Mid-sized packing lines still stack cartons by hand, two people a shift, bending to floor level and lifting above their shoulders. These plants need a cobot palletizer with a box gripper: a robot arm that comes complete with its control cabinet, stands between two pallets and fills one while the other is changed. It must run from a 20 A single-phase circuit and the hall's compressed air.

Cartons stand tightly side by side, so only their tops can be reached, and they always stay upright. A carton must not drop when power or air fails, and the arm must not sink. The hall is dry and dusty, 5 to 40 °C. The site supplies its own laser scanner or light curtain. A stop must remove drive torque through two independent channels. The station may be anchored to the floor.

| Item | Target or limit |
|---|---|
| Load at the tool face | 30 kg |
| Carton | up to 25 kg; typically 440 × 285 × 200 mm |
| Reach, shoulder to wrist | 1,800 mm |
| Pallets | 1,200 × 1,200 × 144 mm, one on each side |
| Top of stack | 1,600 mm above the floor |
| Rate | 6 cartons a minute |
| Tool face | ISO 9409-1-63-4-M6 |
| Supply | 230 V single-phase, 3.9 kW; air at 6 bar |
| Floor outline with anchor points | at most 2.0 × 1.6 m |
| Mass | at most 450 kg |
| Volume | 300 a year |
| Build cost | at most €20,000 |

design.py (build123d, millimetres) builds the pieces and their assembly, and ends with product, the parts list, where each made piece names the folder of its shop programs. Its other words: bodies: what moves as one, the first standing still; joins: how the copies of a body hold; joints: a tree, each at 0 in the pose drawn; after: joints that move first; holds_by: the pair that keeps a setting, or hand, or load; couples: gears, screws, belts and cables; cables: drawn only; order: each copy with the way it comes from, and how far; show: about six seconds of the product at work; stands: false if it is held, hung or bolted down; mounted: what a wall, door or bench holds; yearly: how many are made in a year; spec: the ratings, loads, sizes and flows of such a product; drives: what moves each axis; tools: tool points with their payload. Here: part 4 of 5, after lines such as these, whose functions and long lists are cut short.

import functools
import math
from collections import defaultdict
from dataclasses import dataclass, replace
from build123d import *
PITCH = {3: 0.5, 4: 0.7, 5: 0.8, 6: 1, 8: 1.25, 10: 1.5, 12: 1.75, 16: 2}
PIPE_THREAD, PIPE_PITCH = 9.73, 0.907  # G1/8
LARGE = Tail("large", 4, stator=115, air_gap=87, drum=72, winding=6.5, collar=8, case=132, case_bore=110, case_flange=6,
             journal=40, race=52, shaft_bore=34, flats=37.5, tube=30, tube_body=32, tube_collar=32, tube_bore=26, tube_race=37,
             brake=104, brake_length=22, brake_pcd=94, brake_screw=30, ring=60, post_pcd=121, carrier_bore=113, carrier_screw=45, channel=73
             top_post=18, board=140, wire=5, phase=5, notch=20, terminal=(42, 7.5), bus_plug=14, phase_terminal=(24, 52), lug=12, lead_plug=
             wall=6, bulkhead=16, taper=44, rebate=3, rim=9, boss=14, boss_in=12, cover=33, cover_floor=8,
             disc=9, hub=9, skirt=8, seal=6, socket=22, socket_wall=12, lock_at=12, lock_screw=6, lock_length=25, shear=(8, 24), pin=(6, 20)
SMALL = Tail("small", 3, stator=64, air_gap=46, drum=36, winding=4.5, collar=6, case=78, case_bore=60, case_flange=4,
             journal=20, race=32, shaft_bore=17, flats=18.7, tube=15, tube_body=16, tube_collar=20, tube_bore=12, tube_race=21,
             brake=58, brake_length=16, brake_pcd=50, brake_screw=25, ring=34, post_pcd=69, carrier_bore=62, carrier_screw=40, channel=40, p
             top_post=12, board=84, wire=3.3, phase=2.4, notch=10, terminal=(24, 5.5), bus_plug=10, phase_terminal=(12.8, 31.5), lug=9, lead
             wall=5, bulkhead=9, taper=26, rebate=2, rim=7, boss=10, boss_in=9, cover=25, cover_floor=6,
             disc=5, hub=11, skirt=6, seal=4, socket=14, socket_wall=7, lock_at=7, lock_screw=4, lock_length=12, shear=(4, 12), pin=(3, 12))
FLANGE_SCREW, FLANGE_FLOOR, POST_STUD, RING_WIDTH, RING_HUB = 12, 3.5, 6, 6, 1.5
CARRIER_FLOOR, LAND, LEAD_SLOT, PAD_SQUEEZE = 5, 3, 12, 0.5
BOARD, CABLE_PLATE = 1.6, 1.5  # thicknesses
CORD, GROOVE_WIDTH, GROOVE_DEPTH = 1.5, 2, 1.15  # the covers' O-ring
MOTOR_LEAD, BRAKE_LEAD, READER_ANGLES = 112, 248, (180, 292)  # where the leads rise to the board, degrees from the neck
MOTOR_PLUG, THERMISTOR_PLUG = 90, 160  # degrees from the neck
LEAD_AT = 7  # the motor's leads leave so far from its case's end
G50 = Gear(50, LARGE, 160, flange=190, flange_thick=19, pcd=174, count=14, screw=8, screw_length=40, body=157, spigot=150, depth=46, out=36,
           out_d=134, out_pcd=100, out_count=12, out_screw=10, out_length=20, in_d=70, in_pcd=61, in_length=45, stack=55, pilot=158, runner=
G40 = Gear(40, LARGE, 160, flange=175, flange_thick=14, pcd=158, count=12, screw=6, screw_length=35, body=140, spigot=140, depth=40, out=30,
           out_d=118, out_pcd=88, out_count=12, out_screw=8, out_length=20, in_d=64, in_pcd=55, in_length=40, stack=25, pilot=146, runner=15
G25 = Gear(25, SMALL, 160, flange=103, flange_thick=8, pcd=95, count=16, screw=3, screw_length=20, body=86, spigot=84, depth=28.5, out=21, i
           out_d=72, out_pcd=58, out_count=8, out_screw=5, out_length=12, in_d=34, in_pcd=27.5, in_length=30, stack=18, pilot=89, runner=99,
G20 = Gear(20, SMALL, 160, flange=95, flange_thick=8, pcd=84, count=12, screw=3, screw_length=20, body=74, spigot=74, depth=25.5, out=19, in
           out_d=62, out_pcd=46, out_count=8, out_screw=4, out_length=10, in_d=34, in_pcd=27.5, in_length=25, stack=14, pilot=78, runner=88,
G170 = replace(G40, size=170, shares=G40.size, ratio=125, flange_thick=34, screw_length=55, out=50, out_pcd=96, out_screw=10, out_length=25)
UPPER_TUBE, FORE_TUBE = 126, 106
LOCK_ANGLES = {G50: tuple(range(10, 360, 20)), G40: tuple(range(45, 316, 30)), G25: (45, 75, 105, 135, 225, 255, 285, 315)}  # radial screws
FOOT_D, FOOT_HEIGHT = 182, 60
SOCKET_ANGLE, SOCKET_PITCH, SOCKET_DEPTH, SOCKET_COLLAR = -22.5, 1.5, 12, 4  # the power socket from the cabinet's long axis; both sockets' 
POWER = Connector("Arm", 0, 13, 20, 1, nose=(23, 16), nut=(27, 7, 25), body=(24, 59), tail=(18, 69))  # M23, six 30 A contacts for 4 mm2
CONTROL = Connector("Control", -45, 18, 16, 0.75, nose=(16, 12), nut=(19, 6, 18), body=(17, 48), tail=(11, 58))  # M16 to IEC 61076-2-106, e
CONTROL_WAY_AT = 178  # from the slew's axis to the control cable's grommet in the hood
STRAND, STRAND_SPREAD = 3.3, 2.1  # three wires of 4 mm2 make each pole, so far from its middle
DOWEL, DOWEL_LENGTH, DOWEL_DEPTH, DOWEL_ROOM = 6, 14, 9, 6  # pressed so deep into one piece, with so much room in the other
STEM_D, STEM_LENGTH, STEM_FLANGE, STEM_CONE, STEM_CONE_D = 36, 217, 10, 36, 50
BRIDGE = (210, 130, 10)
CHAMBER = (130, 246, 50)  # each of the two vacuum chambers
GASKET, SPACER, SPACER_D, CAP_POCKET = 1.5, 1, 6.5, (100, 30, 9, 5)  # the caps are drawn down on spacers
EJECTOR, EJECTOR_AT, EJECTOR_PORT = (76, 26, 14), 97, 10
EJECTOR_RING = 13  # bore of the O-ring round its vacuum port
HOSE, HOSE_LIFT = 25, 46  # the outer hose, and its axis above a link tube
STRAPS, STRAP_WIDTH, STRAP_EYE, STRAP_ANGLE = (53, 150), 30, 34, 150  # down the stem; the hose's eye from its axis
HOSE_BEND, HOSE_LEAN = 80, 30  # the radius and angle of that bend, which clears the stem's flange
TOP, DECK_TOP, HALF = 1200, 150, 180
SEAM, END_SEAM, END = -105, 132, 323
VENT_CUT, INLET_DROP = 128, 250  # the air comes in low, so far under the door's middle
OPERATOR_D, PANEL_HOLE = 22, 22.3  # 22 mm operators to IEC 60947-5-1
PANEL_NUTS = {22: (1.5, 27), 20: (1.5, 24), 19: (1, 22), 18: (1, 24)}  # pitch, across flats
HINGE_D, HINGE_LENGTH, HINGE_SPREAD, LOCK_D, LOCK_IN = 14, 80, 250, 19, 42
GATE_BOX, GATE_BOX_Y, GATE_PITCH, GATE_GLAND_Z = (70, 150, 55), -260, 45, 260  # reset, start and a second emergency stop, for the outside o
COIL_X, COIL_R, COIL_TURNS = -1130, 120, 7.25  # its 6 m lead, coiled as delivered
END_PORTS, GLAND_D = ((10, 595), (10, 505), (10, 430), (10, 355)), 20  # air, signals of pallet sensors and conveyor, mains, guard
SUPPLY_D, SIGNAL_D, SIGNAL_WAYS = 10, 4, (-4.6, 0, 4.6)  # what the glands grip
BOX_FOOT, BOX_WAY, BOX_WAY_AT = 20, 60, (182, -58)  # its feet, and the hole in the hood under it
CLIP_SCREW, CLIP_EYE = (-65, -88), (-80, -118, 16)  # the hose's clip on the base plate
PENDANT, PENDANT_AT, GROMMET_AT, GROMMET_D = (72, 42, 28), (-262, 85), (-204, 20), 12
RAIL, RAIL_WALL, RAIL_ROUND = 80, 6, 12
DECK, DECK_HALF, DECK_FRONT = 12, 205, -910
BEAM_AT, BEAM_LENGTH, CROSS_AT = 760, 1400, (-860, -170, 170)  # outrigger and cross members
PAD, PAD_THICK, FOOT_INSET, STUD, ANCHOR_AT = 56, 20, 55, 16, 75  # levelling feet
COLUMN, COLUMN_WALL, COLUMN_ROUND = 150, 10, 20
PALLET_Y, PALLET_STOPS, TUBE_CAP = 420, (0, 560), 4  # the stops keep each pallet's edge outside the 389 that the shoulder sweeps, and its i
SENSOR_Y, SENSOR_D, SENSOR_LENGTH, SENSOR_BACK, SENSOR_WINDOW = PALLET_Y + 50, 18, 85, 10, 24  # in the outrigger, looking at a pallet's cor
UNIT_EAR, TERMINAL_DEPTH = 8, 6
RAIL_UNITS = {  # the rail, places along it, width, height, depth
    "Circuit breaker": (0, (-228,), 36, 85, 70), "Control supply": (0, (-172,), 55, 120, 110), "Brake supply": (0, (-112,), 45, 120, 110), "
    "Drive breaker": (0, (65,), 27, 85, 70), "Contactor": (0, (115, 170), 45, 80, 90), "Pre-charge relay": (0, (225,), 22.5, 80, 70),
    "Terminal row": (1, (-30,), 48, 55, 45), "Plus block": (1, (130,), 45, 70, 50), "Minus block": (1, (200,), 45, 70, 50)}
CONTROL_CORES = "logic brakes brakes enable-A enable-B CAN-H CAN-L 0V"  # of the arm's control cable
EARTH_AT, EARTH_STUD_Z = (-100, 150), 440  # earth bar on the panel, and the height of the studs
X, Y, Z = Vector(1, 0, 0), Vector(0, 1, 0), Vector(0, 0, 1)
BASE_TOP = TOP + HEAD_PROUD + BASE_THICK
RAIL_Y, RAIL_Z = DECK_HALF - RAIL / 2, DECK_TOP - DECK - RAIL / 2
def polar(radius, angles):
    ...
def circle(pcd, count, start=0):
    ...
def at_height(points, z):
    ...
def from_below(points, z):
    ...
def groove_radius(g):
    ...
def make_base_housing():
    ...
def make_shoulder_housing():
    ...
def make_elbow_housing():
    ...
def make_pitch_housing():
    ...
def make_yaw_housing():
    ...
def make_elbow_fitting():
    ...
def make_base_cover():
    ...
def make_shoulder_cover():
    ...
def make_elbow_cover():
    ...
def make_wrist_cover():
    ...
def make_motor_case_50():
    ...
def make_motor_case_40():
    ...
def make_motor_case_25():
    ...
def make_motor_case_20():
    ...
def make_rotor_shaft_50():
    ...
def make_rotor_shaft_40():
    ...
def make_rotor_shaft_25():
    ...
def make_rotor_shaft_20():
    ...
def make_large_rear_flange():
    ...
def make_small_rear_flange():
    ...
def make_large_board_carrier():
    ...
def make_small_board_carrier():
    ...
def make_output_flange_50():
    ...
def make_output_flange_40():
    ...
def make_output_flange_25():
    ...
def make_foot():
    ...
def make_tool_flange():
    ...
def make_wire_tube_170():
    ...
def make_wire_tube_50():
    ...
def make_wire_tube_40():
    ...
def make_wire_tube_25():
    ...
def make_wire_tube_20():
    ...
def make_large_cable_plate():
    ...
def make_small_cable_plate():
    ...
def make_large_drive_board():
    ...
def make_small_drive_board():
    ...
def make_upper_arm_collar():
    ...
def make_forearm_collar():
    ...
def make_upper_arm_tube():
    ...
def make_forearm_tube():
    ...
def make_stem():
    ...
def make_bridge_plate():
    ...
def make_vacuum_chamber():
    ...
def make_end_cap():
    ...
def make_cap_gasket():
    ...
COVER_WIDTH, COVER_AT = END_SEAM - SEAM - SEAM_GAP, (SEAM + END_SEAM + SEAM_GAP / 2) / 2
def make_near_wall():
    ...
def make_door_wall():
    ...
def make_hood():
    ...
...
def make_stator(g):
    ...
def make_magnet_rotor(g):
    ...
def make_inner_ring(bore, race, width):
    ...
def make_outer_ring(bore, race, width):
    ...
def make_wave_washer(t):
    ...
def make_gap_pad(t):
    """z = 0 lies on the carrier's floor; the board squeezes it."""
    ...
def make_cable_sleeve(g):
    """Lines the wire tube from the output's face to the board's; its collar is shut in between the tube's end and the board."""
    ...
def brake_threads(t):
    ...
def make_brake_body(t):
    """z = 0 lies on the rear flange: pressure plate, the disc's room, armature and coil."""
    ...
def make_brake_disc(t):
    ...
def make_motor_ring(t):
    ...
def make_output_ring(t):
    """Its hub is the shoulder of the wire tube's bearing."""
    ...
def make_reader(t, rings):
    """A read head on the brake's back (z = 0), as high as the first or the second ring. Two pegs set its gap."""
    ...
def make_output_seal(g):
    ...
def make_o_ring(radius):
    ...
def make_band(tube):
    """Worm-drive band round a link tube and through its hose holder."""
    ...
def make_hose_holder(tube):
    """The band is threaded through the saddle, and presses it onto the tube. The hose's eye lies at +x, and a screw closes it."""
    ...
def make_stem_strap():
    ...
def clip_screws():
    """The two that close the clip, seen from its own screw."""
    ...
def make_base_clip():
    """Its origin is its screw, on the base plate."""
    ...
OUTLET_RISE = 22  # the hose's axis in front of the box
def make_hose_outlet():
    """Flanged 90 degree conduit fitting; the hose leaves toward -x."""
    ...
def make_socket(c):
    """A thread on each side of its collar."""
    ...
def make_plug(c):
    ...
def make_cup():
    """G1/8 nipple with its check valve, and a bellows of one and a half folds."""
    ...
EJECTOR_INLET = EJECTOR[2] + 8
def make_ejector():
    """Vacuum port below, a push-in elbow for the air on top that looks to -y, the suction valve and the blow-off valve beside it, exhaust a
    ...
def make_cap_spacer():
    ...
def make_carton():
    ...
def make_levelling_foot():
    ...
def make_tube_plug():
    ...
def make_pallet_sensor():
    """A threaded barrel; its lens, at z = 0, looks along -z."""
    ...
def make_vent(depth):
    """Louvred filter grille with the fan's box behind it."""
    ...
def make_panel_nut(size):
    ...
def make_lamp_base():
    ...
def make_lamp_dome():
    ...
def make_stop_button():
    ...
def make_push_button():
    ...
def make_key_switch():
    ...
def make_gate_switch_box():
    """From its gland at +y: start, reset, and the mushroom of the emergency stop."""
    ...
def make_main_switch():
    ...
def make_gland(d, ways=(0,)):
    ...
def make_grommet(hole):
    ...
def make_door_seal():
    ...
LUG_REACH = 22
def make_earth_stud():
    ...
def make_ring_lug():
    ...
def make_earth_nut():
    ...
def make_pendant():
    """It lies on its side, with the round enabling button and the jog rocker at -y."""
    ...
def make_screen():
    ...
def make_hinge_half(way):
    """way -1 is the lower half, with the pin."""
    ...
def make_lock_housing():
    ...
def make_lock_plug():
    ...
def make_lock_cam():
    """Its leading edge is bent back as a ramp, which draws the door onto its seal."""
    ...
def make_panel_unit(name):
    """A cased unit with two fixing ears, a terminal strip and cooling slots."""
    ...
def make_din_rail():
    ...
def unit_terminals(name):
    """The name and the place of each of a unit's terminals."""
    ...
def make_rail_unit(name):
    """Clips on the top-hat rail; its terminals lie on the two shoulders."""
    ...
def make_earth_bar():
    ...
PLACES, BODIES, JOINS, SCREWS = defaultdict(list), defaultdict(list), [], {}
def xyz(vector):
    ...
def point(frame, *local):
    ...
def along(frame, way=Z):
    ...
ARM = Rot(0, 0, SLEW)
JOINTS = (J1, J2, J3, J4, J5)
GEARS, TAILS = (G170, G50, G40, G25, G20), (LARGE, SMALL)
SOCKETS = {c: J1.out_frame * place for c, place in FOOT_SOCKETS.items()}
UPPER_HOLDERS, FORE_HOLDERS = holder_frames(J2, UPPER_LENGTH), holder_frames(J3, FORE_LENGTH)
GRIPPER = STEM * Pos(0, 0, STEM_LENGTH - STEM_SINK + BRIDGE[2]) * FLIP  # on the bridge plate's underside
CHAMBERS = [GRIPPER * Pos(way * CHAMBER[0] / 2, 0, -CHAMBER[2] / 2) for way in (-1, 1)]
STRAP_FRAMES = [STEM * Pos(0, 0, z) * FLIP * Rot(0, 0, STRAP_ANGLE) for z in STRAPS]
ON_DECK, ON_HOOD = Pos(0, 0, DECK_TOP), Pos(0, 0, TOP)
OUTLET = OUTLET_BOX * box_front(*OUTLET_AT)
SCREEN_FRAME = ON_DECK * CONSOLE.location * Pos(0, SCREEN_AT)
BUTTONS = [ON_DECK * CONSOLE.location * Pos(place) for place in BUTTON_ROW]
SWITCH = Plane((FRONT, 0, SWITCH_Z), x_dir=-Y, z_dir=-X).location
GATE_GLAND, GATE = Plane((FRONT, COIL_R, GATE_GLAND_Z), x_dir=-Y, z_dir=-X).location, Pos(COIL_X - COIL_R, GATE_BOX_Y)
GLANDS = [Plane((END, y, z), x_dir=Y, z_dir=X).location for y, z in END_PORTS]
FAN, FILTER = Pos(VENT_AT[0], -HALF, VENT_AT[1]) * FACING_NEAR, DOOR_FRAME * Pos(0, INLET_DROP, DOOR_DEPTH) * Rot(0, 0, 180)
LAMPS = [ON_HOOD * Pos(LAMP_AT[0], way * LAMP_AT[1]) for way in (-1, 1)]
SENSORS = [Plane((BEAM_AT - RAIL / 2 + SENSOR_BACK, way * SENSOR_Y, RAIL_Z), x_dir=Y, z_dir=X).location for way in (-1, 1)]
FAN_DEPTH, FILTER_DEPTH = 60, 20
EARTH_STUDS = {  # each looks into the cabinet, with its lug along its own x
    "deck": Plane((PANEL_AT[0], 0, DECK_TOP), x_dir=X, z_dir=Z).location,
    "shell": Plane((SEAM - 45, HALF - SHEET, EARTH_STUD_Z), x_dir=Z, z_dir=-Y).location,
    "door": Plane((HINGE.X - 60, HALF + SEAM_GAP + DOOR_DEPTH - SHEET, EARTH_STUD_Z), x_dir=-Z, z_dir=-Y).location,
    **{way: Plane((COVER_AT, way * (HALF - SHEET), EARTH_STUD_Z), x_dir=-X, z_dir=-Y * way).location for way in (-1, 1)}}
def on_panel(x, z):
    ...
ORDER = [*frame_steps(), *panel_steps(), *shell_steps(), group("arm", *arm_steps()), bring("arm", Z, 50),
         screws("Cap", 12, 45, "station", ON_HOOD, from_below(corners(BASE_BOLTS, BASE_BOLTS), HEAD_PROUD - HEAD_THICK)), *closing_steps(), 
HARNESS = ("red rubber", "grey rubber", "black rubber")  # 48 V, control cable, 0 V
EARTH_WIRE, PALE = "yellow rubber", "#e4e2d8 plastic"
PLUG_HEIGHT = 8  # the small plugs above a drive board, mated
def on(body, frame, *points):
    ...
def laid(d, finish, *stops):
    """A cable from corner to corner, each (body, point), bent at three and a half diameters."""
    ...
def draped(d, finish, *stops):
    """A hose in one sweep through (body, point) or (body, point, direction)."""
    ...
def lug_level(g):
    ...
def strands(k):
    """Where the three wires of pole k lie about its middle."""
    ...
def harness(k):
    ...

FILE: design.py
def joint_leads(j):
    """Motor, thermistor, brake and both encoders: out to the housing's wall, along it, and over the board's edge to their terminals and plugs."""
    g, t = j.gear, j.gear.tail
    thin, (pitch, row), plug = round(0.4 * t.wire, 1), t.phase_terminal, g.board_at - BOARD - PLUG_HEIGHT
    winding, height, loop = t.case_bore / 2 - 1, g.case_end + LEAD_AT, plug - 3.5 * thin

    def turned_to(angle, *points):
        return on(j.case, j.frame * Rot(0, 0, angle), *points)

    def out_of(angle, r, y, z):
        return turned_to(angle, (r, y, z), (t.way, y, z))

    def to_plug(angle, y=0):
        return turned_to(angle, (t.way, y, loop), (t.lead_plug, y, loop), (t.lead_plug, y, plug))

    phases = [laid(t.phase, "orange rubber", *out_of(MOTOR_LEAD, winding, k * (t.phase + 0.1) - thin / 2, height),
                   *turned_to(MOTOR_PLUG, (t.way, k * (t.phase + 0.1), lug_level(g)), (row, k * pitch, lug_level(g)))) for k in (-1, 0, 1)]
    beside = 1.5 * t.phase + 0.2
    thermistor = laid(thin, "white rubber", *out_of(MOTOR_LEAD, winding, beside, height), *turned_to((MOTOR_LEAD + THERMISTOR_PLUG) / 2, (t.way, 0, g.plate_back)),
                      *turned_to(THERMISTOR_PLUG, (t.way, 0, g.shaft_end)), *to_plug(THERMISTOR_PLUG))
    brake = [laid(thin, "blue rubber", *out_of(BRAKE_LEAD, t.brake / 2, y, g.brake_back + 5), *to_plug(BRAKE_LEAD, y)) for y in (-1.2, 1.2)]
    readers = [laid(thin, "grey rubber", *out_of(angle, t.brake / 2 - 1, 0, g.brake_back - drop), *to_plug(angle)) for angle, drop in zip(READER_ANGLES, (5, 11))]
    return [*phases, thermistor, *brake, *readers]


TAKEN = defaultdict(int)


def terminal(name, label, copy=1):
    """Where a wire ends in the next free terminal of that name, on a unit of the mounting panel."""
    x, y, z = [place for other, place in unit_terminals(name) if other == label][TAKEN[name, label, copy]]
    TAKEN[name, label, copy] += 1
    return [point(PLACES[name][copy - 1], x, y, z - TERMINAL_DEPTH * (name in RAIL_UNITS))]


def behind(frame, depth, x=0):
    return [point(frame, x, 0, -depth), point(frame, x, 0, -depth - 45)]


def through_gland(k, x=0):
    """In through the end cover and past the column."""
    at = point(GLANDS[k], x, 0, 0)
    return [at + X * 90, at - X * 110, Vector(at.X - 110, COLUMN / 2 + 45 + x, at.Z), Vector(-COLUMN - 30, COLUMN / 2 + 45 + x, at.Z)]


def from_box(at, drop):
    """Down from a point above the hood, and past the column."""
    low = TOP - drop
    return [at, Vector(at.X, at.Y, low), Vector(at.X, COLUMN / 2 + 30, low), Vector(-COLUMN - 30, COLUMN / 2 + 30, low)]


def arm_feed(c, x=0, y=0):
    """From a plug at the foot down into the cabinet."""
    return [point(SOCKETS[c], x, y, c.tail[1]), *from_box(point(SOCKETS[c], x, y, CONTROL_WAY_AT - FOOT_D / 2 - x), (130 if c is POWER else 90) - 1.1 * x - 3 * y)]


def from_hose(x, z):
    """One of the tubes and leads that come out of the outer hose."""
    start = point(OUTLET, x, z, OUTLET_RISE - 5)
    return [start, *from_box(Vector(start.X, BOX_WAY_AT[1] + z, start.Z), 190 + 2 * x + 3 * z)]


def lug(where):
    return [point(EARTH_STUDS[where], LUG_REACH, 0, 4), point(EARTH_STUDS[where], LUG_REACH + 35, 0, 12)]


def cover_earth(way):
    """From a column cover past the column."""
    return [*lug(way), *[Vector(x, way * (COLUMN / 2 + 25), EARTH_STUD_Z) for x in (COVER_AT - 90, -COLUMN + 10)]]


def door_earth():
    """Hangs in a loop that is long enough for the open door."""
    start, end = lug("door"), lug("shell")
    loop = [Vector(x, HALF - 25, z) for x, z in ((start[0].X, EARTH_STUD_Z - 150), (end[0].X - 30, EARTH_STUD_Z - 150), (end[0].X - 30, end[1].Z))]
    return laid(4, EARTH_WIRE, *[("door", p) for p in start], *[("station", p) for p in loop + end[::-1]])


def sensor_lead(k):
    """From behind the outrigger onto it, along it, and over the deck."""
    way, start, low = through_gland(1, SIGNAL_WAYS[2 * k]), point(SENSORS[k], 0, 0, SENSOR_LENGTH), DECK_TOP + SIGNAL_D
    behind_beam, side = start + X * 20, 2 * k - 1
    on_beam = [Vector(BEAM_AT, side * y, z) for y, z in ((PALLET_Y, low - DECK), (DECK_HALF + 60, low - DECK), (DECK_HALF + 20, low), (DECK_HALF / 2, low))]
    return [start, behind_beam, Vector(behind_beam.X, start.Y, low), *on_beam, Vector(END + 55, way[0].Y + 20 * side, low), Vector(END + 55, way[0].Y, way[0].Z), *way[1:]]


def gate_lead():
    """From the gate's switch box through its coil to the gland."""
    quarters = round(4 * COIL_TURNS)
    coil = [Pos(COIL_X, 0, (SUPPLY_D + 0.5) * (k + 2) / 4) * Rot(0, 0, 180 - 90 * k) * Pos(COIL_R, 0) for k in range(quarters + 1)]
    return draped(SUPPLY_D, "grey rubber", ("station", point(GATE, 0, GATE_BOX[1] / 2 + 28, GATE_BOX[2] / 2), Y), *[("station", at.position, along(at, -Y)) for at in coil],
                  ("station", point(GATE_GLAND, 0, 0, 40), X))


def mains_runs():
    earth = [point(on_panel(*EARTH_AT), 22, 0, 12)]
    bonds = [lug("deck"), lug("shell"), cover_earth(-1), cover_earth(1), [point(GLANDS[2], 0, -3, -10), *[p - Z * 14 for p in through_gland(2)[1:]]], terminal("Minus block", "0V")]
    return [(SUPPLY_D, "black rubber", supply_line(2), behind(SWITCH, 60, -5)), (7, "black rubber", behind(SWITCH, 60, 5), terminal("Circuit breaker", "in")),
            (7, "black rubber", terminal("Circuit breaker", "out"), terminal("Line filter", "in")),
            *[(7, "black rubber", terminal("Line filter", "out"), terminal(f"{kind} supply", "mains")) for kind in ("Drive", "Brake", "Control")],
            *[(4, EARTH_WIRE, start, earth) for start in bonds]]


def drive_runs():
    red, _, black = HARNESS
    return [(6, red, terminal("Drive supply", "+48"), terminal("Drive breaker", "in")), (6, red, terminal("Drive breaker", "out"), terminal("Contactor", "in", 1)),
            (6, red, terminal("Contactor", "out", 1), terminal("Contactor", "in", 2)), (6, red, terminal("Contactor", "out", 2), terminal("Plus block", "+48")),
            (6, black, terminal("Drive supply", "0V"), terminal("Minus block", "0V")),
            (3, red, terminal("Contactor", "out", 1), terminal("Pre-charge relay", "in")), (3, red, terminal("Pre-charge relay", "out"), terminal("Pre-charge resistor", "in")),
            (3, red, terminal("Pre-charge resistor", "out"), terminal("Plus block", "+48")),
            (4, red, terminal("Plus block", "+48"), terminal("Brake chopper", "+48")), (4, black, terminal("Minus block", "0V"), terminal("Brake chopper", "0V")),
            *[(STRAND, red, arm_feed(POWER, -u, STRAND - v), terminal("Plus block", "+48")) for u, v in strands(-1)],
            *[(STRAND, black, arm_feed(POWER, -u, -STRAND - v), terminal("Minus block", "0V")) for u, v in strands(1)]]


def safety_runs():
    relay, row, grommet = "Safety relay", "Terminal row", point(ON_HOOD, *GROMMET_AT, 0)
    switches = [("Contactor", 1), ("Contactor", 2), ("Pre-charge relay", 1)]
    loop = [terminal(relay, "test"), *[terminal(name, label, copy) for name, copy in switches for label in ("21", "22")], terminal(relay, "feedback")]
    pairs = [*[(terminal("Control supply", label), terminal(relay, label)) for label in ("+24", "0V")],
             (terminal("Brake supply", "+48"), terminal(relay, "+48")), (terminal("Brake supply", "+48"), terminal(row, "logic")), (terminal("Brake supply", "0V"), terminal("Minus block", "0V")),
             *[(terminal(relay, core), terminal(row, core)) for core in ("brakes", "brakes", "enable-A", "enable-B")],
             *[(terminal(relay, f"coil-{k}"), terminal(name, "A1", copy)) for k, (name, copy) in enumerate(switches, 1)],
             *[(terminal(name, "A2", copy), terminal(relay, "0V")) for name, copy in switches], *zip(loop[::2], loop[1::2])]
    pendant = [point(ON_HOOD, PENDANT_AT[0] + PENDANT[0] / 2, PENDANT_AT[1], 16), point(ON_HOOD, GROMMET_AT[0], PENDANT_AT[1], 16), grommet + Z * 16, grommet - Z * 80]
    return [*[(2.5, "blue rubber", *pair) for pair in pairs], (4, "grey rubber", behind(BUTTONS[3], 50), terminal(relay, "stop")), (4, "grey rubber", behind(BUTTONS[2], 45), terminal(relay, "key")),
            (4, "black rubber", pendant, terminal(relay, "pendant")), (SUPPLY_D, "yellow plastic", supply_line(3), terminal(relay, "guard")),
            (SUPPLY_D, "grey rubber", [point(GATE_GLAND, 0, 0, z) for z in (40, -130)], terminal(relay, "gate"))]


def control_runs():
    def controller(label):
        return terminal("Robot controller", label)

    pairs = [*[(terminal("Control supply", label), controller(label)) for label in ("+24", "0V")],
             *[(behind(FAN * Pos(0, 6 * k), FAN_DEPTH, VENT_CUT / 2 - 1.5), terminal("Control supply", label)) for k, label in enumerate(("+24", "0V"))],
             *[(terminal("Terminal row", core), controller(core)) for core in ("CAN-H", "CAN-L")], (terminal("Terminal row", "0V"), controller("CAN-0V"))]
    leads = [(3, terminal("Safety relay", "controller"), "safety"), (5, behind(SCREEN_FRAME, 40), "screen"), (3, behind(BUTTONS[0], 45), "left"), (3, behind(BUTTONS[1], 45), "right"),
             *[(3, behind(lamp, 18), f"lamp-{k}") for k, lamp in enumerate(LAMPS, 1)], *[(SIGNAL_D, sensor_lead(k), f"pallet-{k + 1}") for k in (0, 1)],
             (SIGNAL_D, supply_line(1), "conveyor"), (3, terminal("Filter regulator", "switch"), "pressure")]
    return [*[(2.5, "blue rubber", *pair) for pair in pairs], *[(d, "grey rubber", start, controller(label)) for d, start, label in leads],
            *[(4, PALE, from_hose(0, 14 * k - 7), controller(f"ejector-{k + 1}")) for k in (0, 1)]]


def air_runs():
    return [(SUPPLY_D, "blue plastic", supply_line(0), terminal("Filter regulator", "in")), *[(8, PALE, from_hose(9 * k - 4.5, 0), terminal("Filter regulator", "out")) for k in (0, 1)]]


def cabinet_wires():
    """A run is a diameter, a finish, and the points from each of its ends into the cabinet. The control cable parts into its cores before the terminal row."""
    fork = point(PLACES["Terminal row"][0], 0, 45, 90)
    cores = [laid(1.5, "white rubber", *[("station", p) for p in (fork, end + Y * 20, end)]) for core in CONTROL_CORES.split() for end in terminal("Terminal row", core)]
    runs = [*mains_runs(), *drive_runs(), (LARGE.wire, HARNESS[1], arm_feed(CONTROL), [fork]), *safety_runs(), *control_runs(), *air_runs()]
    wires = []
    for k, (d, finish, start, end) in enumerate(runs):
        depth = 12 + 2 * k if d < 8 else 90  # each thin one crosses the cabinet in a plane of its own, the thick ones share one
        ends = [Vector(p.X, depth, p.Z) for p in (start[-1], end[-1])]
        stops = start + [p for p, way in zip(ends, (start, end)) if (p - way[-1]).length > 6 * d or len(way) == 1] + end[::-1]
        wires.append(laid(d, finish, *[("station", p) for p in stops]))
    return [*wires, *cores, gate_lead(), door_earth()]


def supply_line(k):
    """Comes up from the deck beside the end cover."""
    way = through_gland(k)
    x, low = way[0].X + 15 * (len(GLANDS) - 1 - k), DECK_TOP + 6
    return [Vector(x, DECK_HALF, low), Vector(x, way[0].Y, low), Vector(x, way[0].Y, way[0].Z), *way[1:]]


def held(body, frame, tube):
    return body, point(frame, tube / 2 + HOSE_LIFT, 0, 0), along(frame)


def outer_hose():
    clip, hose_end = Vector(*CLIP_EYE[:2], BASE_TOP + CLIP_EYE[2]), point(STRAP_FRAMES[1], STRAP_EYE, 0, -STRAP_WIDTH / 2 - 4)
    bend = [STRAP_FRAMES[0] * Pos(STRAP_EYE + HOSE_BEND, 0, -STRAP_WIDTH / 2) * Rot(0, angle, 0) * Pos(-HOSE_BEND, 0) for angle in (HOSE_LEAN, 0)]
    hose = draped(
        HOSE, "black rubber", ("station", point(OUTLET, -10, 0, OUTLET_RISE), -X), ("station", point(OUTLET, -45, 0, OUTLET_RISE), -X), ("station", clip, -X),
        *on("station", Location(), (-197, -129, 1282)), *on("turret", Location(), (-288, -156, 1318), (-356, -127, 1405), (-347, -29, 1472), (-255, 154, 1514)),
        *on("upper arm", Location(), (-154, 224, 1527), (-44, 256, 1547)), *[held("upper arm", frame, UPPER_TUBE) for frame in UPPER_HOLDERS],
        *on("upper arm", ARM, (175, 230, 2219), (178, 218, 2335)), *on("forearm", ARM, (225, 180, 2388), (299, 130, 2397), (369, 85, 2372), (421, 52, 2311)),
        *[held("forearm", frame, FORE_TUBE) for frame in FORE_HOLDERS],
        *on("wrist", ARM, (1136, 108, 1776), (1213, 310, 1689), (1130, 368, 1667), (992, 261, 1658)),  # slack for half a turn of the tool each way
        *[("tool", frame.position, along(frame, -Z)) for frame in bend], ("tool", point(STRAP_FRAMES[1], STRAP_EYE, 0, 0), -Z), ("tool", hose_end, -Z))
    tubes, aft = [], along(GRIPPER, Y)
    for k, chamber in enumerate(CHAMBERS):
        inlet, side = point(chamber, 0, EJECTOR_AT - 12, CHAMBER[2] / 2 + EJECTOR_INLET), along(GRIPPER, X) * (9 * k - 4.5)
        past_stem = [("tool", point(GRIPPER, 30, 37, 26), along(GRIPPER, X))] * k  # only the second tube has to go round it
        tubes.append(draped(8, PALE, ("tool", hose_end + side + Z * 4, -Z), *past_stem, ("tool", inlet - aft * 14, aft), ("tool", inlet, aft)))
    switch = draped(4, PALE, ("tool", point(STRAP_FRAMES[1], STRAP_EYE + HOSE / 2, 0, STRAP_WIDTH / 2 + 6), Z + aft),
                    *on("tool", GRIPPER, (-62, 55, 118), (-90, 87, 111), (-114, 110, 80), (-122, 107, 42)),
                    ("tool", point(CHAMBERS[0], -EJECTOR[0] / 2, EJECTOR_AT, CHAMBER[2] / 2 + EJECTOR[2] / 2), along(GRIPPER, X)))
    port, beside = point(CHAMBERS[1], -EJECTOR[0] / 2, EJECTOR_AT, CHAMBER[2] / 2 + EJECTOR[2] / 2), along(GRIPPER, X)
    down_the_stem = [("tool", point(GRIPPER, *polar(STEM_D / 2 + 5, [angle])[0], z), -Z) for angle, z in ((220, 168), (208, 45))]
    other = draped(4, PALE, ("tool", point(bend[0], 0, HOSE / 2, 0), along(STRAP_FRAMES[0], Y - X)),
                   ("tool", point(STRAP_FRAMES[0], STRAP_EYE - 15, HOSE / 2 + 14, STRAP_WIDTH / 2 + 4), along(STRAP_FRAMES[0], -2 * X - Z)), *down_the_stem,
                   ("tool", point(GRIPPER, -23, 20, BRIDGE[2] + 4), aft), ("tool", port - beside * 30 - aft * 25 + Z * 6, aft + beside / 3), ("tool", port, beside))
    return [hose, *tubes, switch, other]


CABLES = [*outer_hose(), *[wire for k in (-1, 0, 1) for wire in harness(k)], *[lead for j in JOINTS for lead in joint_leads(j)], *cabinet_wires()]


def copies(name, piece):
    return [place * piece for place in PLACES[name]]


if __name__ == "__main__":
    assembly = Compound(children=[
        *copies("Deck", make_deck()),  # Deck
        *copies("Frame rail", make_frame_rail()),  # Frame rail
        *copies("Cross member", make_cross_member()),  # Cross member
        *copies("Outrigger", make_outrigger()),  # Outrigger
        *copies("Pallet stop", make_pallet_stop()),  # Pallet stop
        *copies("Foot pad", make_foot_pad()),  # Foot pad
        *copies("Tube plug", make_tube_plug()),  # Tube plug
        *copies("Column sole", make_column_sole()),  # Column sole
        *copies("Column", make_column()),  # Column
        *copies("Column head", make_column_head()),  # Column head
        *copies("Levelling foot", make_levelling_foot()),  # Levelling foot
        *copies("Earth stud", make_earth_stud()),  # Earth stud
        *copies("Ring lug", make_ring_lug()),  # Ring lug
        *copies("Earth nut", make_earth_nut()),  # Earth nut
        *copies("Pallet sensor", make_pallet_sensor()),  # Pallet sensor
        *copies("Panel nut M18", make_panel_nut(18)),  # Panel nut M18
        *copies("Mounting panel", make_mounting_panel()),  # Mounting panel
        *copies("Clinch nut", make_clinch_nut()),  # Clinch nut
        *copies("Robot controller", make_panel_unit("Robot controller")),  # Robot controller
        *copies("Drive supply", make_panel_unit("Drive supply")),  # Drive supply
        *copies("Brake chopper", make_panel_unit("Brake chopper")),  # Brake chopper
        *copies("Line filter", make_panel_unit("Line filter")),  # Line filter
        *copies("Filter regulator", make_panel_unit("Filter regulator")),  # Filter regulator
        *copies("Pre-charge resistor", make_panel_unit("Pre-charge resistor")),  # Pre-charge resistor
        *copies("Top-hat rail", make_din_rail()),  # Top-hat rail
        *copies("Circuit breaker", make_rail_unit("Circuit breaker")),  # Circuit breaker
        *copies("Control supply", make_rail_unit("Control supply")),  # Control supply
        *copies("Brake supply", make_rail_unit("Brake supply")),  # Brake supply
        *copies("Safety relay", make_rail_unit("Safety relay")),  # Safety relay
        *copies("Drive breaker", make_rail_unit("Drive breaker")),  # Drive breaker
        *copies("Contactor", make_rail_unit("Contactor")),  # Contactor
        *copies("Terminal row", make_rail_unit("Terminal row")),  # Terminal row
        *copies("Pre-charge relay", make_rail_unit("Pre-charge relay")),  # Pre-charge relay
        *copies("Plus block", make_rail_unit("Plus block")),  # Plus block
        *copies("Minus block", make_rail_unit("Minus block")),  # Minus block
        *copies("Earth bar", make_earth_bar()),  # Earth bar
        *copies("Hood", make_hood()),  # Hood
        *copies("Near wall", make_near_wall()),  # Near wall
        *copies("Door wall", make_door_wall()),  # Door wall
        *copies("End cover", make_end_cover()),  # End cover
        *copies("Hinge pin half", make_hinge_half(-1)),  # Hinge pin half
        *copies("Filter fan", make_vent(FAN_DEPTH)),  # Filter fan
        *copies("Lamp base", make_lamp_base()),  # Lamp base
        *copies("Lit lamp dome", make_lamp_dome()),  # Lit lamp dome
        *copies("Panel nut M22", make_panel_nut(22)),  # Panel nut M22
        *copies("Lamp dome", make_lamp_dome()),  # Lamp dome
        *copies("Touch screen", make_screen()),  # Touch screen
        *copies("Push button", make_push_button()),  # Push button
        *copies("Key switch", make_key_switch()),  # Key switch
        *copies("Gate switch box", make_gate_switch_box()),  # Gate switch box
        *copies("Stop button", make_stop_button()),  # Stop button
        *copies("Main switch", make_main_switch()),  # Main switch
        *copies("Cable gland", make_gland(SUPPLY_D)),  # Cable gland
        *copies("Panel nut M20", make_panel_nut(20)),  # Panel nut M20
        *copies("Signal gland", make_gland(SIGNAL_D, SIGNAL_WAYS)),  # Signal gland
        *copies("Grommet 12", make_grommet(GROMMET_D)),  # Grommet 12
        *copies("Grommet 60", make_grommet(BOX_WAY)),  # Grommet 60
        *copies("Door", make_door()),  # Door
        *copies("Hinge eye half", make_hinge_half(1)),  # Hinge eye half
        *copies("Lock housing", make_lock_housing()),  # Lock housing
        *copies("Lock plug", make_lock_plug()),  # Lock plug
        *copies("Panel nut M19", make_panel_nut(19)),  # Panel nut M19
        *copies("Inlet filter", make_vent(FILTER_DEPTH)),  # Inlet filter
        *copies("Door seal", make_door_seal()),  # Door seal
        *copies("Lock cam", make_lock_cam()),  # Lock cam
        *copies("Base plate", make_base_plate()),  # Base plate
        *copies("Gear housing 170", make_gear_housing(G170)),  # Gear housing 170
        *copies("Gear output 170", make_gear_output(G170)),  # Gear output 170
        *copies("Gear input 170", make_gear_input(G170)),  # Gear input 170
        *copies("Wire tube 170", make_wire_tube_170()),  # Wire tube 170
        *copies("Cable sleeve 170", make_cable_sleeve(G170)),  # Cable sleeve 170
        *copies("Gear housing 40", make_gear_housing(G40)),  # Gear housing 40
        *copies("Gear output 40", make_gear_output(G40)),  # Gear output 40
        *copies("Gear input 40", make_gear_input(G40)),  # Gear input 40
        *copies("Rotor shaft 40", make_rotor_shaft_40()),  # Rotor shaft 40
        *copies("Magnet rotor 40", make_magnet_rotor(G40)),  # Magnet rotor 40
        *copies("Motor case 40", make_motor_case_40()),  # Motor case 40
        *copies("Stator 40", make_stator(G40)),  # Stator 40
        *copies("Large bearing inner", make_inner_ring(*LARGE.rear_bearing)),  # Large bearing inner
        *copies("Large bearing outer", make_outer_ring(*LARGE.rear_bearing)),  # Large bearing outer
        *copies("Large wave washer", make_wave_washer(LARGE)),  # Large wave washer
        *copies("Large rear flange", make_large_rear_flange()),  # Large rear flange
        *copies("Large brake", make_brake_body(LARGE)),  # Large brake
        *copies("Large brake disc", make_brake_disc(LARGE)),  # Large brake disc
        *copies("Light brake", make_brake_body(LARGE)),  # Light brake
        *copies("Light brake disc", make_brake_disc(LARGE)),  # Light brake disc
        *copies("Large motor encoder ring", make_motor_ring(LARGE)),  # Large motor encoder ring
        *copies("Large dowel", make_dowel(*LARGE.pin)),  # Large dowel
        *copies("Large shear pin", make_shear_pin(*LARGE.shear)),  # Large shear pin
        *copies("Large motor encoder", make_reader(LARGE, 1)),  # Large motor encoder
        *copies("Large output encoder", make_reader(LARGE, 2)),  # Large output encoder
        *copies("Base housing", make_base_housing()),  # Base housing
        *copies("Foot", make_foot()),  # Foot
        *copies("Wire tube 40", make_wire_tube_40()),  # Wire tube 40
        *copies("Cable sleeve 40", make_cable_sleeve(G40)),  # Cable sleeve 40
        *copies("Output seal 40", make_output_seal(G40)),  # Output seal 40
        *copies("Large output encoder ring", make_output_ring(LARGE)),  # Large output encoder ring
        *copies("Large tube bearing inner", make_inner_ring(*LARGE.tube_bearing)),  # Large tube bearing inner
        *copies("Large tube bearing outer", make_outer_ring(*LARGE.tube_bearing)),  # Large tube bearing outer
        *copies("Large board carrier", make_large_board_carrier()),  # Large board carrier
        *copies("Large gap pad", make_gap_pad(LARGE)),  # Large gap pad
        *copies("Large drive board", make_large_drive_board()),  # Large drive board
        *copies("Large top post", make_post(LARGE)),  # Large top post
        *copies("Large cable plate", make_large_cable_plate()),  # Large cable plate
        *copies("Cover O-ring 200", make_o_ring(groove_radius(G40))),  # Cover O-ring 200
        *copies("Base cover", make_base_cover()),  # Base cover
        *copies("Arm socket", make_socket(POWER)),  # Arm socket
        *copies("Control socket", make_socket(CONTROL)),  # Control socket
        *copies("Dowel", make_dowel(DOWEL, DOWEL_LENGTH)),  # Dowel
        *copies("Gear housing 50", make_gear_housing(G50)),  # Gear housing 50
        *copies("Gear output 50", make_gear_output(G50)),  # Gear output 50
        *copies("Gear input 50", make_gear_input(G50)),  # Gear input 50
        *copies("Rotor shaft 50", make_rotor_shaft_50()),  # Rotor shaft 50
        *copies("Magnet rotor 50", make_magnet_rotor(G50)),  # Magnet rotor 50
        *copies("Motor case 50", make_motor_case_50()),  # Motor case 50
        *copies("Stator 50", make_stator(G50)),  # Stator 50
        *copies("Shoulder housing", make_shoulder_housing()),  # Shoulder housing
        *copies("Output flange 50", make_output_flange_50()),  # Output flange 50
        *copies("Wire tube 50", make_wire_tube_50()),  # Wire tube 50
        *copies("Cable sleeve 50", make_cable_sleeve(G50)),  # Cable sleeve 50
        *copies("Output seal 50", make_output_seal(G50)),  # Output seal 50
        *copies("Cover O-ring 222", make_o_ring(groove_radius(G50))),  # Cover O-ring 222
        *copies("Shoulder cover", make_shoulder_cover()),  # Shoulder cover
        *copies("Upper arm collar", make_upper_arm_collar()),  # Upper arm collar
        *copies("Upper arm tube", make_upper_arm_tube()),  # Upper arm tube
        *copies("Elbow fitting", make_elbow_fitting()),  # Elbow fitting
        *copies("Elbow housing", make_elbow_housing()),  # Elbow housing
        *copies("Output flange 40", make_output_flange_40()),  # Output flange 40
        *copies("Elbow cover", make_elbow_cover()),  # Elbow cover
        *copies("Forearm collar", make_forearm_collar()),  # Forearm collar
        *copies("Forearm tube", make_forearm_tube()),  # Forearm tube
        *copies("Gear housing 25", make_gear_housing(G25)),  # Gear housing 25
        *copies("Gear output 25", make_gear_output(G25)),  # Gear output 25
        *copies("Gear input 25", make_gear_input(G25)),  # Gear input 25
        *copies("Rotor shaft 25", make_rotor_shaft_25()),  # Rotor shaft 25
        *copies("Magnet rotor 25", make_magnet_rotor(G25)),  # Magnet rotor 25
        *copies("Motor case 25", make_motor_case_25()),  # Motor case 25
        *copies("Stator 25", make_stator(G25)),  # Stator 25
        *copies("Small bearing inner", make_inner_ring(*SMALL.rear_bearing)),  # Small bearing inner
        *copies("Small bearing outer", make_outer_ring(*SMALL.rear_bearing)),  # Small bearing outer
        *copies("Small wave washer", make_wave_washer(SMALL)),  # Small wave washer
        *copies("Small rear flange", make_small_rear_flange()),  # Small rear flange
        *copies("Small brake", make_brake_body(SMALL)),  # Small brake
        *copies("Small brake disc", make_brake_disc(SMALL)),  # Small brake disc
        *copies("Small motor encoder ring", make_motor_ring(SMALL)),  # Small motor encoder ring
        *copies("Small dowel", make_dowel(*SMALL.pin)),  # Small dowel
        *copies("Small shear pin", make_shear_pin(*SMALL.shear)),  # Small shear pin
        *copies("Small motor encoder", make_reader(SMALL, 1)),  # Small motor encoder
        *copies("Small output encoder", make_reader(SMALL, 2)),  # Small output encoder
        *copies("Pitch housing", make_pitch_housing()),  # Pitch housing

        *copies("Output flange 25", make_output_flange_25()),  # Output flange 25
        *copies("Wire tube 25", make_wire_tube_25()),  # Wire tube 25
        *copies("Cable sleeve 25", make_cable_sleeve(G25)),  # Cable sleeve 25
        *copies("Output seal 25", make_output_seal(G25)),  # Output seal 25
        *copies("Small output encoder ring", make_output_ring(SMALL)),  # Small output encoder ring
        *copies("Small tube bearing inner", make_inner_ring(*SMALL.tube_bearing)),  # Small tube bearing inner
        *copies("Small tube bearing outer", make_outer_ring(*SMALL.tube_bearing)),  # Small tube bearing outer
        *copies("Small board carrier", make_small_board_carrier()),  # Small board carrier
        *copies("Small gap pad", make_gap_pad(SMALL)),  # Small gap pad
        *copies("Small drive board", make_small_drive_board()),  # Small drive board
        *copies("Small top post", make_post(SMALL)),  # Small top post
        *copies("Small cable plate", make_small_cable_plate()),  # Small cable plate
        *copies("Cover O-ring 116", make_o_ring(groove_radius(G20))),  # Cover O-ring 116
        *copies("Wrist cover", make_wrist_cover()),  # Wrist cover
        *copies("Gear housing 20", make_gear_housing(G20)),  # Gear housing 20
        *copies("Gear output 20", make_gear_output(G20)),  # Gear output 20
        *copies("Gear input 20", make_gear_input(G20)),  # Gear input 20
        *copies("Rotor shaft 20", make_rotor_shaft_20()),  # Rotor shaft 20
        *copies("Magnet rotor 20", make_magnet_rotor(G20)),  # Magnet rotor 20
        *copies("Motor case 20", make_motor_case_20()),  # Motor case 20
        *copies("Stator 20", make_stator(G20)),  # Stator 20
        *copies("Yaw housing", make_yaw_housing()),  # Yaw housing
        *copies("Tool flange", make_tool_flange()),  # Tool flange
        *copies("Wire tube 20", make_wire_tube_20()),  # Wire tube 20
        *copies("Output seal 20", make_output_seal(G20)),  # Output seal 20
        *copies("Upper arm hose holder", make_hose_holder(UPPER_TUBE)),  # Upper arm hose holder
        *copies("Upper arm band", make_band(UPPER_TUBE)),  # Upper arm band
        *copies("Forearm hose holder", make_hose_holder(FORE_TUBE)),  # Forearm hose holder
        *copies("Forearm band", make_band(FORE_TUBE)),  # Forearm band
        *copies("Column cover", make_column_cover()),  # Column cover
        *copies("Outlet box", make_outlet_box()),  # Outlet box
        *copies("Hose outlet", make_hose_outlet()),  # Hose outlet
        *copies("Arm plug", make_plug(POWER)),  # Arm plug
        *copies("Control plug", make_plug(CONTROL)),  # Control plug
        *copies("Base clip", make_base_clip()),  # Base clip
        *copies("Clip screw", make_button_screw(4, 6)),  # Clip screw
        *copies("Pendant", make_pendant()),  # Pendant
        *copies("Stem", make_stem()),  # Stem
        *copies("Bridge plate", make_bridge_plate()),  # Bridge plate
        *copies("Vacuum chamber", make_vacuum_chamber()),  # Vacuum chamber
        *copies("Cap gasket", make_cap_gasket()),  # Cap gasket
        *copies("Cap spacer", make_cap_spacer()),  # Cap spacer
        *copies("End cap", make_end_cap()),  # End cap
        *copies("Suction cup", make_cup()),  # Suction cup
        *copies("Ejector O-ring", make_o_ring((EJECTOR_RING + CORD) / 2)),  # Ejector O-ring
        *copies("Ejector", make_ejector()),  # Ejector
        *copies("Stem strap", make_stem_strap()),  # Stem strap
        *copies("Carton", make_carton()),  # Carton
        *copies("Button screw M3x6", make_button_screw(3, 6)),  # Button screw M3x6
        *copies("Button screw M4x20", make_button_screw(4, 20)),  # Button screw M4x20
        *copies("Button screw M4x6", make_button_screw(4, 6)),  # Button screw M4x6
        *copies("Button screw M5x10", make_button_screw(5, 10)),  # Button screw M5x10
        *copies("Button screw M5x12", make_button_screw(5, 12)),  # Button screw M5x12
        *copies("Button screw M5x8", make_button_screw(5, 8)),  # Button screw M5x8
        *copies("Button screw M6x12", make_button_screw(6, 12)),  # Button screw M6x12
        *copies("Cap screw M10x20", make_cap_screw(10, 20)),  # Cap screw M10x20
        *copies("Cap screw M10x25", make_cap_screw(10, 25)),  # Cap screw M10x25
        *copies("Cap screw M10x40", make_cap_screw(10, 40)),  # Cap screw M10x40
        *copies("Cap screw M12x40", make_cap_screw(12, 40)),  # Cap screw M12x40
        *copies("Cap screw M12x45", make_cap_screw(12, 45)),  # Cap screw M12x45
        *copies("Cap screw M3x12", make_cap_screw(3, 12)),  # Cap screw M3x12
        *copies("Cap screw M3x20", make_cap_screw(3, 20)),  # Cap screw M3x20
        *copies("Cap screw M3x25", make_cap_screw(3, 25)),  # Cap screw M3x25
        *copies("Cap screw M3x30", make_cap_screw(3, 30)),  # Cap screw M3x30
        *copies("Cap screw M3x40", make_cap_screw(3, 40)),  # Cap screw M3x40
        *copies("Cap screw M3x8", make_cap_screw(3, 8)),  # Cap screw M3x8
        *copies("Cap screw M4x10", make_cap_screw(4, 10)),  # Cap screw M4x10
        *copies("Cap screw M4x12", make_cap_screw(4, 12)),  # Cap screw M4x12
        *copies("Cap screw M4x30", make_cap_screw(4, 30)),  # Cap screw M4x30
        *copies("Cap screw M4x40", make_cap_screw(4, 40)),  # Cap screw M4x40
        *copies("Cap screw M4x45", make_cap_screw(4, 45)),  # Cap screw M4x45
        *copies("Cap screw M5x12", make_cap_screw(5, 12)),  # Cap screw M5x12
        *copies("Cap screw M5x16", make_cap_screw(5, 16)),  # Cap screw M5x16
        *copies("Cap screw M5x20", make_cap_screw(5, 20)),  # Cap screw M5x20
        *copies("Cap screw M6x20", make_cap_screw(6, 20)),  # Cap screw M6x20
        *copies("Cap screw M6x25", make_cap_screw(6, 25)),  # Cap screw M6x25
        *copies("Cap screw M6x35", make_cap_screw(6, 35)),  # Cap screw M6x35
        *copies("Cap screw M6x55", make_cap_screw(6, 55)),  # Cap screw M6x55
        *copies("Cap screw M8x12", make_cap_screw(8, 12)),  # Cap screw M8x12
        *copies("Cap screw M8x20", make_cap_screw(8, 20)),  # Cap screw M8x20
        *copies("Cap screw M8x40", make_cap_screw(8, 40)),  # Cap screw M8x40
        *copies("Large sealing screw", make_cap_screw(LARGE.screw, 4 * LARGE.screw)),  # Large sealing screw
        *copies("Small sealing screw", make_cap_screw(SMALL.screw, 4 * SMALL.screw)),  # Small sealing screw
        *copies("Sunk screw M4x12", make_sunk_screw(4, 12)),  # Sunk screw M4x12
        *copies("Sunk screw M5x10", make_sunk_screw(5, 10)),  # Sunk screw M5x10
        *copies("Sunk screw M6x20", make_sunk_screw(6, 20)),  # Sunk screw M6x20
        *copies("Sunk screw M6x25", make_sunk_screw(6, 25)),  # Sunk screw M6x25
    ])


# ---------------------------------------------------------------- the list of pieces
CAST, BAR, PLATE_STEEL, SHEET_STEEL = "aluminium A356", "aluminium 6061-T6", "mild steel S235", "steel DC01"  # the housings are cast in temper T6
WHITE, BLACK, GREY = "#dfe2e0 paint", "#242426 paint", "dark grey paint"
# N m after the gear. Rated: the motor's torque x ratio x 0.7, within the mean load that the gear allows (1,057 at size 50, 586 at 40, 420 at 170). Peak: within the gear's repeated peak.
RATINGS = {G170: (375, 800), G50: (1000, 1404), G40: (480, 800), G25: (72, 167), G20: (52, 120)}
GEAR_GRAMS = {G170: (7300, 3500, 800), G50: (6100, 1950, 850), G40: (5236, 1540, 660), G25: (1250, 400, 160), G20: (938, 276, 120)}  # housing, output, input
MOTORS = {G50: ("115 x 55, 9 N m, fast winding, 48 V 2500 W", 1600, 750), G40: ("115 x 25, 4.3 N m, fast winding, 48 V 1440 W", 920, 367),
          G25: ("64 x 18, 48 V 400 W 0.65 N m", 225, 95), G20: ("64 x 14, 48 V 300 W 0.5 N m", 180, 75)}
# Through its gear each brake gives about its joint's peak torque: 1,440 N m at the shoulder, 800 at the elbow, 625 at the slew.
BRAKES = {"Large": (LARGE, "9 N m, 48 V 15 W", 920, 160), "Light": (LARGE, "5 N m, 48 V 11 W", 880, 160), "Small": (SMALL, "1.3 N m, 48 V 6 W", 170, 30)}


def made(material, finish, *names):
    return {name: {"folder": name.lower().replace(" ", "_"), "material": material, "finish": finish} for name in names}


def bought(name, material, finish, grams, **more):
    return {"bought": name, "material": material, "finish": finish, "grams": grams, **more}


def threads(size, frames, length, male=False, pitch=None):
    """Threads that run from each frame's origin along its -z."""
    return [{"male": male, "d": size, "pitch": pitch or PITCH[size], "from": xyz(f.position), "to": xyz(point(f, 0, 0, -length))} for f in frames]


def panel_thread(size):
    return threads(size, [Location()], 10, True, PANEL_NUTS[size][0])


def socket_threads(c):
    return threads(c.thread, [Location()], SOCKET_DEPTH, True, SOCKET_PITCH) + threads(c.nose[0], [Pos(0, 0, c.nose[1])], c.nose[1] - SOCKET_COLLAR, True, c.pitch)


def plug_thread(c):
    return threads(c.nose[0], [Pos(0, 0, c.nose[1])], c.nose[1] - c.nut[1], pitch=c.pitch)


def sized(name, gears=MOTORS):
    return [f"{name} {g.size}" for g in gears]


def paired(name):
    return [f"{t.kind} {name}" for t in TAILS]


PIECES = {
    **made(CAST, WHITE, "Base housing", "Shoulder housing", "Elbow housing", "Pitch housing", "Yaw housing", "Elbow fitting", "Base cover", "Shoulder cover", "Elbow cover", "Wrist cover"),
    **made(BAR, "aluminium", *sized("Motor case"), *paired("rear flange"), *paired("board carrier"), "Base plate", "Stem", "Bridge plate"),
    **made("aluminium 7075-T6", "aluminium", *sized("Output flange", LOCK_ANGLES)),
    **made("steel C45", "blackened steel", *sized("Rotor shaft")),
    **made("stainless steel 304", "stainless steel", *sized("Wire tube", GEARS)),
    **made("aluminium 5052-H32", "aluminium", *paired("cable plate")),
    **made("FR4", "green", *paired("drive board")),
    **made(BAR, WHITE, "Foot", "Tool flange"),
    **made(BAR, BLACK, "Upper arm collar", "Forearm collar", "Upper arm tube", "Forearm tube", "End cap"),
    **made("aluminium 6063-T6", "aluminium", "Vacuum chamber"),
    **made("foam", "black foam", "Cap gasket"),
    **made(SHEET_STEEL, WHITE, "Hood", "Near wall", "Door wall", "End cover", "Column cover", "Door"),
    **made(SHEET_STEEL, BLACK, "Outlet box"),
    **made("galvanised steel DX51D", "zinc steel", "Mounting panel"),
    **made(PLATE_STEEL, GREY, "Deck", "Frame rail", "Cross member", "Outrigger", "Pallet stop", "Foot pad"),
    **made(PLATE_STEEL, BLACK, "Column sole", "Column", "Column head"),
    **{name: {"bought": standard} for name, standard in SCREWS.items()},
    **{f"Panel nut M{size}": bought(f"fixing nut M{size} x {pitch}", "brass", "nickel", round(flats ** 2 / 120), threads=threads(size, [Location()], 3, pitch=pitch))
       for size, (pitch, flats) in PANEL_NUTS.items()},
    "Clinch nut": {"bought": "CLINCH M5"},
    "Dowel": {"bought": f"ISO2338 {DOWEL}x{DOWEL_LENGTH}"},
    "Levelling foot": bought("levelling foot M16, 80 across, with lock nut and anchor lug", "steel", "zinc steel", 500, threads=threads(STUD, [Pos(0, 0, RAIL_Z - RAIL / 2 - PAD_THICK + 30)], 30, male=True)),
    "Tube plug": bought("ribbed plug for square tube 80 x 6", "LDPE", "black plastic", 35),
    "Pallet sensor": bought("diffuse photoelectric sensor M18 x 1, 24 V, range 300", "brass", "nickel", 70,
                            threads=threads(SENSOR_D, [Pos(0, 0, SENSOR_LENGTH - 5)], SENSOR_LENGTH - 5, True, PANEL_NUTS[SENSOR_D][0])),
    "Robot controller": bought("robot controller 24 V 40 W with CAN and 32 inputs and outputs", "aluminium", "dark grey paint", 2600),
    "Drive supply": bought("enclosed power supply 230 V to 48 V 3500 W with fan", "steel", "zinc steel", 4200),
    "Brake chopper": bought("shunt regulator 48 V with 200 W braking resistor", "aluminium", "aluminium", 900),
    "Line filter": bought("mains filter 230 V 20 A", "steel", "zinc steel", 550),
    "Filter regulator": bought("air filter regulator G3/8, 6 bar, with lockable shut-off valve, two outlets and pressure switch 24 V", "zinc", "light grey paint", 650),
    "Pre-charge resistor": bought("aluminium-housed resistor 10 ohm 100 W", "aluminium", "aluminium", 150),
    "Top-hat rail": bought("top-hat rail 35 x 7.5 to EN 60715", "steel", "zinc steel", 180),
    "Circuit breaker": bought("two-pole circuit breaker 230 V 20 A", "PA6", "white plastic", 240),
    "Drive breaker": bought("DC circuit breaker 60 V 63 A, curve C", "PA6", "white plastic", 170),
    "Control supply": bought("rail power supply 230 V to 24 V 240 W", "aluminium", "aluminium", 900),
    "Brake supply": bought("rail power supply 230 V to 48 V 120 W", "aluminium", "aluminium", 600),
    "Safety relay": bought("modular safety relay 24 V: two-channel inputs for two stop buttons, guard, key and enabling button, monitored reset and feedback loop, "
                           "three coil outputs, delayed 48 V contacts for the brakes and two enables", "PA6", "yellow plastic", 780),
    "Contactor": bought("DC contactor 48 V 80 A with mirror contact, coil 24 V", "PA6", "grey plastic", 520),
    "Pre-charge relay": bought("force-guided relay 48 V 8 A, one make and one break contact, coil 24 V", "PA6", "grey plastic", 110),
    "Terminal row": bought("row of eight feed-through rail terminals, 1.5 mm2", "PA6", "grey plastic", 80),
    "Plus block": bought("single-pole distribution block 125 A, six ways to 16 mm2, red", "PA6", "red plastic", 150),
    "Minus block": bought("single-pole distribution block 125 A, seven ways to 16 mm2, blue", "PA6", "blue plastic", 150),
    "Earth bar": bought("earth terminal bar", "brass", "brass", 70),
    "Earth stud": bought("weld stud M6 x 12, ISO 13918 PT", "steel", "copper", 3, threads=threads(6, [Pos(0, 0, 12)], 11, male=True)),
    "Ring lug": bought("crimp ring lug M6 for 4 mm2", "copper", "tin", 2),
    "Earth nut": {"bought": "ISO4032 M6"},
    "Door seal": bought("self-adhesive soft foam strip 15 x 17.5", "foam", "black foam", 60),
    "Hinge pin half": bought("weld-on hinge 80", "steel", WHITE, 55),
    "Hinge eye half": bought("weld-on hinge 80", "steel", WHITE, 35),
    "Lock housing": bought("quarter-turn cabinet lock", "zinc", "chrome", 22, threads=panel_thread(LOCK_D)),
    "Lock plug": bought("quarter-turn cabinet lock", "zinc", "chrome", 15),
    "Lock cam": bought("quarter-turn cabinet lock", "steel", "zinc steel", 18),
    "Filter fan": bought("filter fan 24 V 8 W, 156 square", "ABS", "#cfd0cc plastic", 650),
    "Inlet filter": bought("louvred filter, 156 square", "ABS", "#cfd0cc plastic", 200),
    "Lamp base": bought("dome signal lamp 24 V 2 W", "PC", "#1f7a45 plastic", 45, threads=panel_thread(OPERATOR_D)),
    "Lit lamp dome": bought("dome signal lamp 24 V 2 W", "PC", "#e6ffe0 plastic", 20),
    "Lamp dome": bought("dome signal lamp 24 V 2 W", "PC", "#c4c8c4 plastic", 20),
    "Touch screen": bought("12 inch touch panel 24 V 15 W", "ABS", "black plastic", 1900),
    "Stop button": bought("emergency stop button, 22 mm, two break contacts", "PA6", "red plastic", 70, threads=panel_thread(OPERATOR_D)),
    "Push button": bought("push button, 22 mm, 24 V", "PA6", "green plastic", 40, threads=panel_thread(OPERATOR_D)),
    "Key switch": bought("key switch, 22 mm, 24 V, two positions, one make and one break contact", "zinc", "chrome", 70, threads=panel_thread(OPERATOR_D)),
    "Gate switch box": bought("three-button switch box 24 V: emergency stop with two break contacts, reset, start", "PC", "yellow plastic", 380),
    "Main switch": bought("two-pole main switch 230 V 25 A, 22 mm", "PA6", "red plastic", 160, threads=panel_thread(OPERATOR_D)),
    "Cable gland": bought("cable gland M20 x 1.5", "PA6", "black plastic", 14, threads=panel_thread(GLAND_D)),
    "Signal gland": bought("cable gland M20 x 1.5 with a three-hole insert", "PA6", "black plastic", 15, threads=panel_thread(GLAND_D)),
    **{f"Grommet {hole}": bought(f"rubber grommet for a {hole} mm hole, 2 mm panel", "rubber", "black rubber", math.ceil(hole / 12)) for hole in (GROMMET_D, BOX_WAY)},
    "Pendant": bought("pendant 24 V with a two-channel three-position enabling button and a jog rocker", "ABS", "yellow plastic", 110),
    "Hose outlet": bought("flanged 90 degree conduit fitting 25", "PA6", "black plastic", 45),
    "Base clip": bought("two-screw conduit clip 25", "aluminium", "black paint", 25, threads=threads(4, clip_screws(), 7)),
    "Clip screw": {"bought": "ISO7380 M4x6", "finish": "stainless steel"},
    "Arm socket": bought("circular power connector M23 on an M20 thread, six 30 A crimp pins for 4 mm2", "brass", "nickel", 45, threads=socket_threads(POWER)),
    "Arm plug": bought("keyed power cable plug M23 with coupling nut, six 30 A crimp contacts for 4 mm2", "zinc", "nickel", 110, threads=plug_thread(POWER)),
    "Control socket": bought("circular connector M16 on an M16 x 1.5 thread, eight pins, 60 V 5 A", "brass", "nickel", 22, threads=socket_threads(CONTROL)),
    "Control plug": bought("keyed cable plug M16 with coupling nut, eight contacts, 60 V 5 A", "zinc", "nickel", 40, threads=plug_thread(CONTROL)),
    "Upper arm band": bought("worm-drive band clamp 126", "stainless steel", "stainless steel", 70, flexible=True),
    "Forearm band": bought("worm-drive band clamp 106", "stainless steel", "stainless steel", 60, flexible=True),
    "Upper arm hose holder": bought("conduit holder 25 with a slotted saddle for a 20 band on a 126 tube", "PA6", "black plastic", 28),
    "Forearm hose holder": bought("conduit holder 25 with a slotted saddle for a 20 band on a 106 tube", "PA6", "black plastic", 28),
    "Stem strap": bought("hook-and-loop conduit strap 30", "fabric", "black fabric", 10),
    "Suction cup": bought("bellows vacuum cup 38 on a G1/8 nipple with check valve and sealing ring", "silicone", "#1d4fc4 plastic", 14, threads=threads(PIPE_THREAD, [Pos(0, 0, 7)], 7, True, PIPE_PITCH)),
    "Ejector": bought("multistage vacuum ejector, 6 bar 130 l/min, with suction valve 24 V normally open, blow-off valve 24 V normally closed, non-return valve and vacuum switch 24 V",
                      "aluminium", "aluminium", 150),
    "Ejector O-ring": {"bought": f"ORING {EJECTOR_RING}x{CORD}"},
    "Cap spacer": bought(f"spacer ring 4.3 x {SPACER_D} x {SPACER}", "stainless steel", "stainless steel", 0.15),
    "Carton": bought("corrugated plastic carton", "PP", "#1b55b8 plastic", 450, prop=True),
}
for g in GEARS:
    unit = (f"hollow cycloidal reducer {g.size}, {g.ratio}:1, with a roller bearing for 2000 N m of tilt" if g is G170 else
            f"hollow strain wave reducer {g.size}, high-torque series, {g.ratio}:1, with crossed roller bearing")
    PIECES |= {
        f"Gear housing {g.size}": bought(unit, "steel", "blackened steel", GEAR_GRAMS[g][0]),
        f"Gear output {g.size}": bought(unit, "steel", "steel", GEAR_GRAMS[g][1], threads=threads(g.out_screw, at_height(circle(g.out_pcd, g.out_count), g.out), 1.6 * g.out_screw)),
        f"Gear input {g.size}": bought(unit, "steel", "steel", GEAR_GRAMS[g][2], threads=threads(g.tail.screw, from_below(circle(g.in_pcd, 6), g.input_end), input_thread(g)))}
    if g is not G20:
        PIECES[f"Cable sleeve {g.size}"] = bought(f"PTFE cable sleeve {g.tail.tube_bore} with a collar, cut to length", "PTFE", "white plastic", round(g.tail.tube_bore * g.tube_length / 260))
for g, (motor, stator_grams, rotor_grams) in MOTORS.items():
    PIECES |= {
        f"Stator {g.size}": bought(f"frameless torque motor {motor}, with thermistor", "steel", "copper", stator_grams),
        f"Magnet rotor {g.size}": bought(f"frameless torque motor {motor}, with thermistor", "steel", "nickel", rotor_grams),
        f"Output seal {g.size}": bought(f"thin rotary lip seal {g.runner} x {g.seal_bore} x {g.tail.seal}", "rubber NBR", "black rubber", round(g.runner * g.tail.seal / 40)),
        f"Cover O-ring {2 * g.radius}": {"bought": f"ORING {2 * groove_radius(g) - CORD}x{CORD}"}}
for kind, (t, brake, body_grams, disc_grams) in BRAKES.items():
    PIECES |= {
        f"{kind} brake": bought(f"slim spring-applied brake {brake}", "steel", "zinc steel", body_grams, threads=threads(3, from_below([tuple(p)[:2] for p in brake_threads(t)], -t.brake_length), 6)),
        f"{kind} brake disc": bought(f"slim spring-applied brake {brake}", "steel", "blackened steel", disc_grams)}
for t in TAILS:
    kind, large = t.kind, t is LARGE
    bearing, steady = ("thin ball bearing {} x {} x {}".format(*sizes) for sizes in (t.rear_bearing, t.tube_bearing))
    motor_encoder, output_encoder = f"magnetic ring encoder {t.ring}, 17 bit, 5 V", f"absolute ring encoder {t.ring}, 20 bit, 5 V"
    PIECES |= {
        f"{kind} bearing inner": bought(bearing, "steel", "steel", 13 if large else 7),
        f"{kind} bearing outer": bought(bearing, "steel", "steel", 20 if large else 11),
        f"{kind} tube bearing inner": bought(steady, "steel", "steel", 3.5 if large else 1.5),
        f"{kind} tube bearing outer": bought(steady, "steel", "steel", 4.5 if large else 2),
        f"{kind} wave washer": bought(f"bearing preload wave washer {t.race}, free height 2", "spring steel", "blackened steel", 2 if large else 1),
        f"{kind} motor encoder ring": bought(motor_encoder, "steel", "blackened steel", 40 if large else 15),
        f"{kind} motor encoder": bought(motor_encoder, "PBT", "black plastic", 6 if large else 3),
        f"{kind} output encoder ring": bought(output_encoder, "steel", "blackened steel", 50 if large else 18),
        f"{kind} output encoder": bought(output_encoder, "PBT", "black plastic", 8 if large else 4),
        f"{kind} gap pad": bought(f"self-adhesive thermal gap pad {t.pad[0]} x {t.pad[1]} x {LAND + PAD_SQUEEZE}, 5 W/mK", "silicone", "grey rubber", round(t.pad[0] * t.pad[1] / 95)),
        f"{kind} dowel": {"bought": "ISO2338 {}x{}".format(*t.pin)},
        f"{kind} shear pin": bought("heavy coiled spring pin ISO 8748 {} x {}".format(*t.shear), "spring steel", "blackened steel", 7 if large else 0.9),
        f"{kind} top post": bought(f"male-female hexagon standoff M{t.screw} x {t.top_post}", "brass", "nickel", round(t.top_post * t.screw ** 2 / 48),
                                   threads=threads(t.screw, [Location()], POST_STUD, male=True) + threads(t.screw, [Pos(0, 0, t.top_post)], POST_STUD + 1)),
        f"{kind} sealing screw": bought(f"socket cap screw M{t.screw} x {4 * t.screw} with a captive O-ring under its head", "stainless steel", "stainless steel", 2.2 if large else 1,
                                        threads=threads(t.screw, [Location()], 4 * t.screw, male=True))}
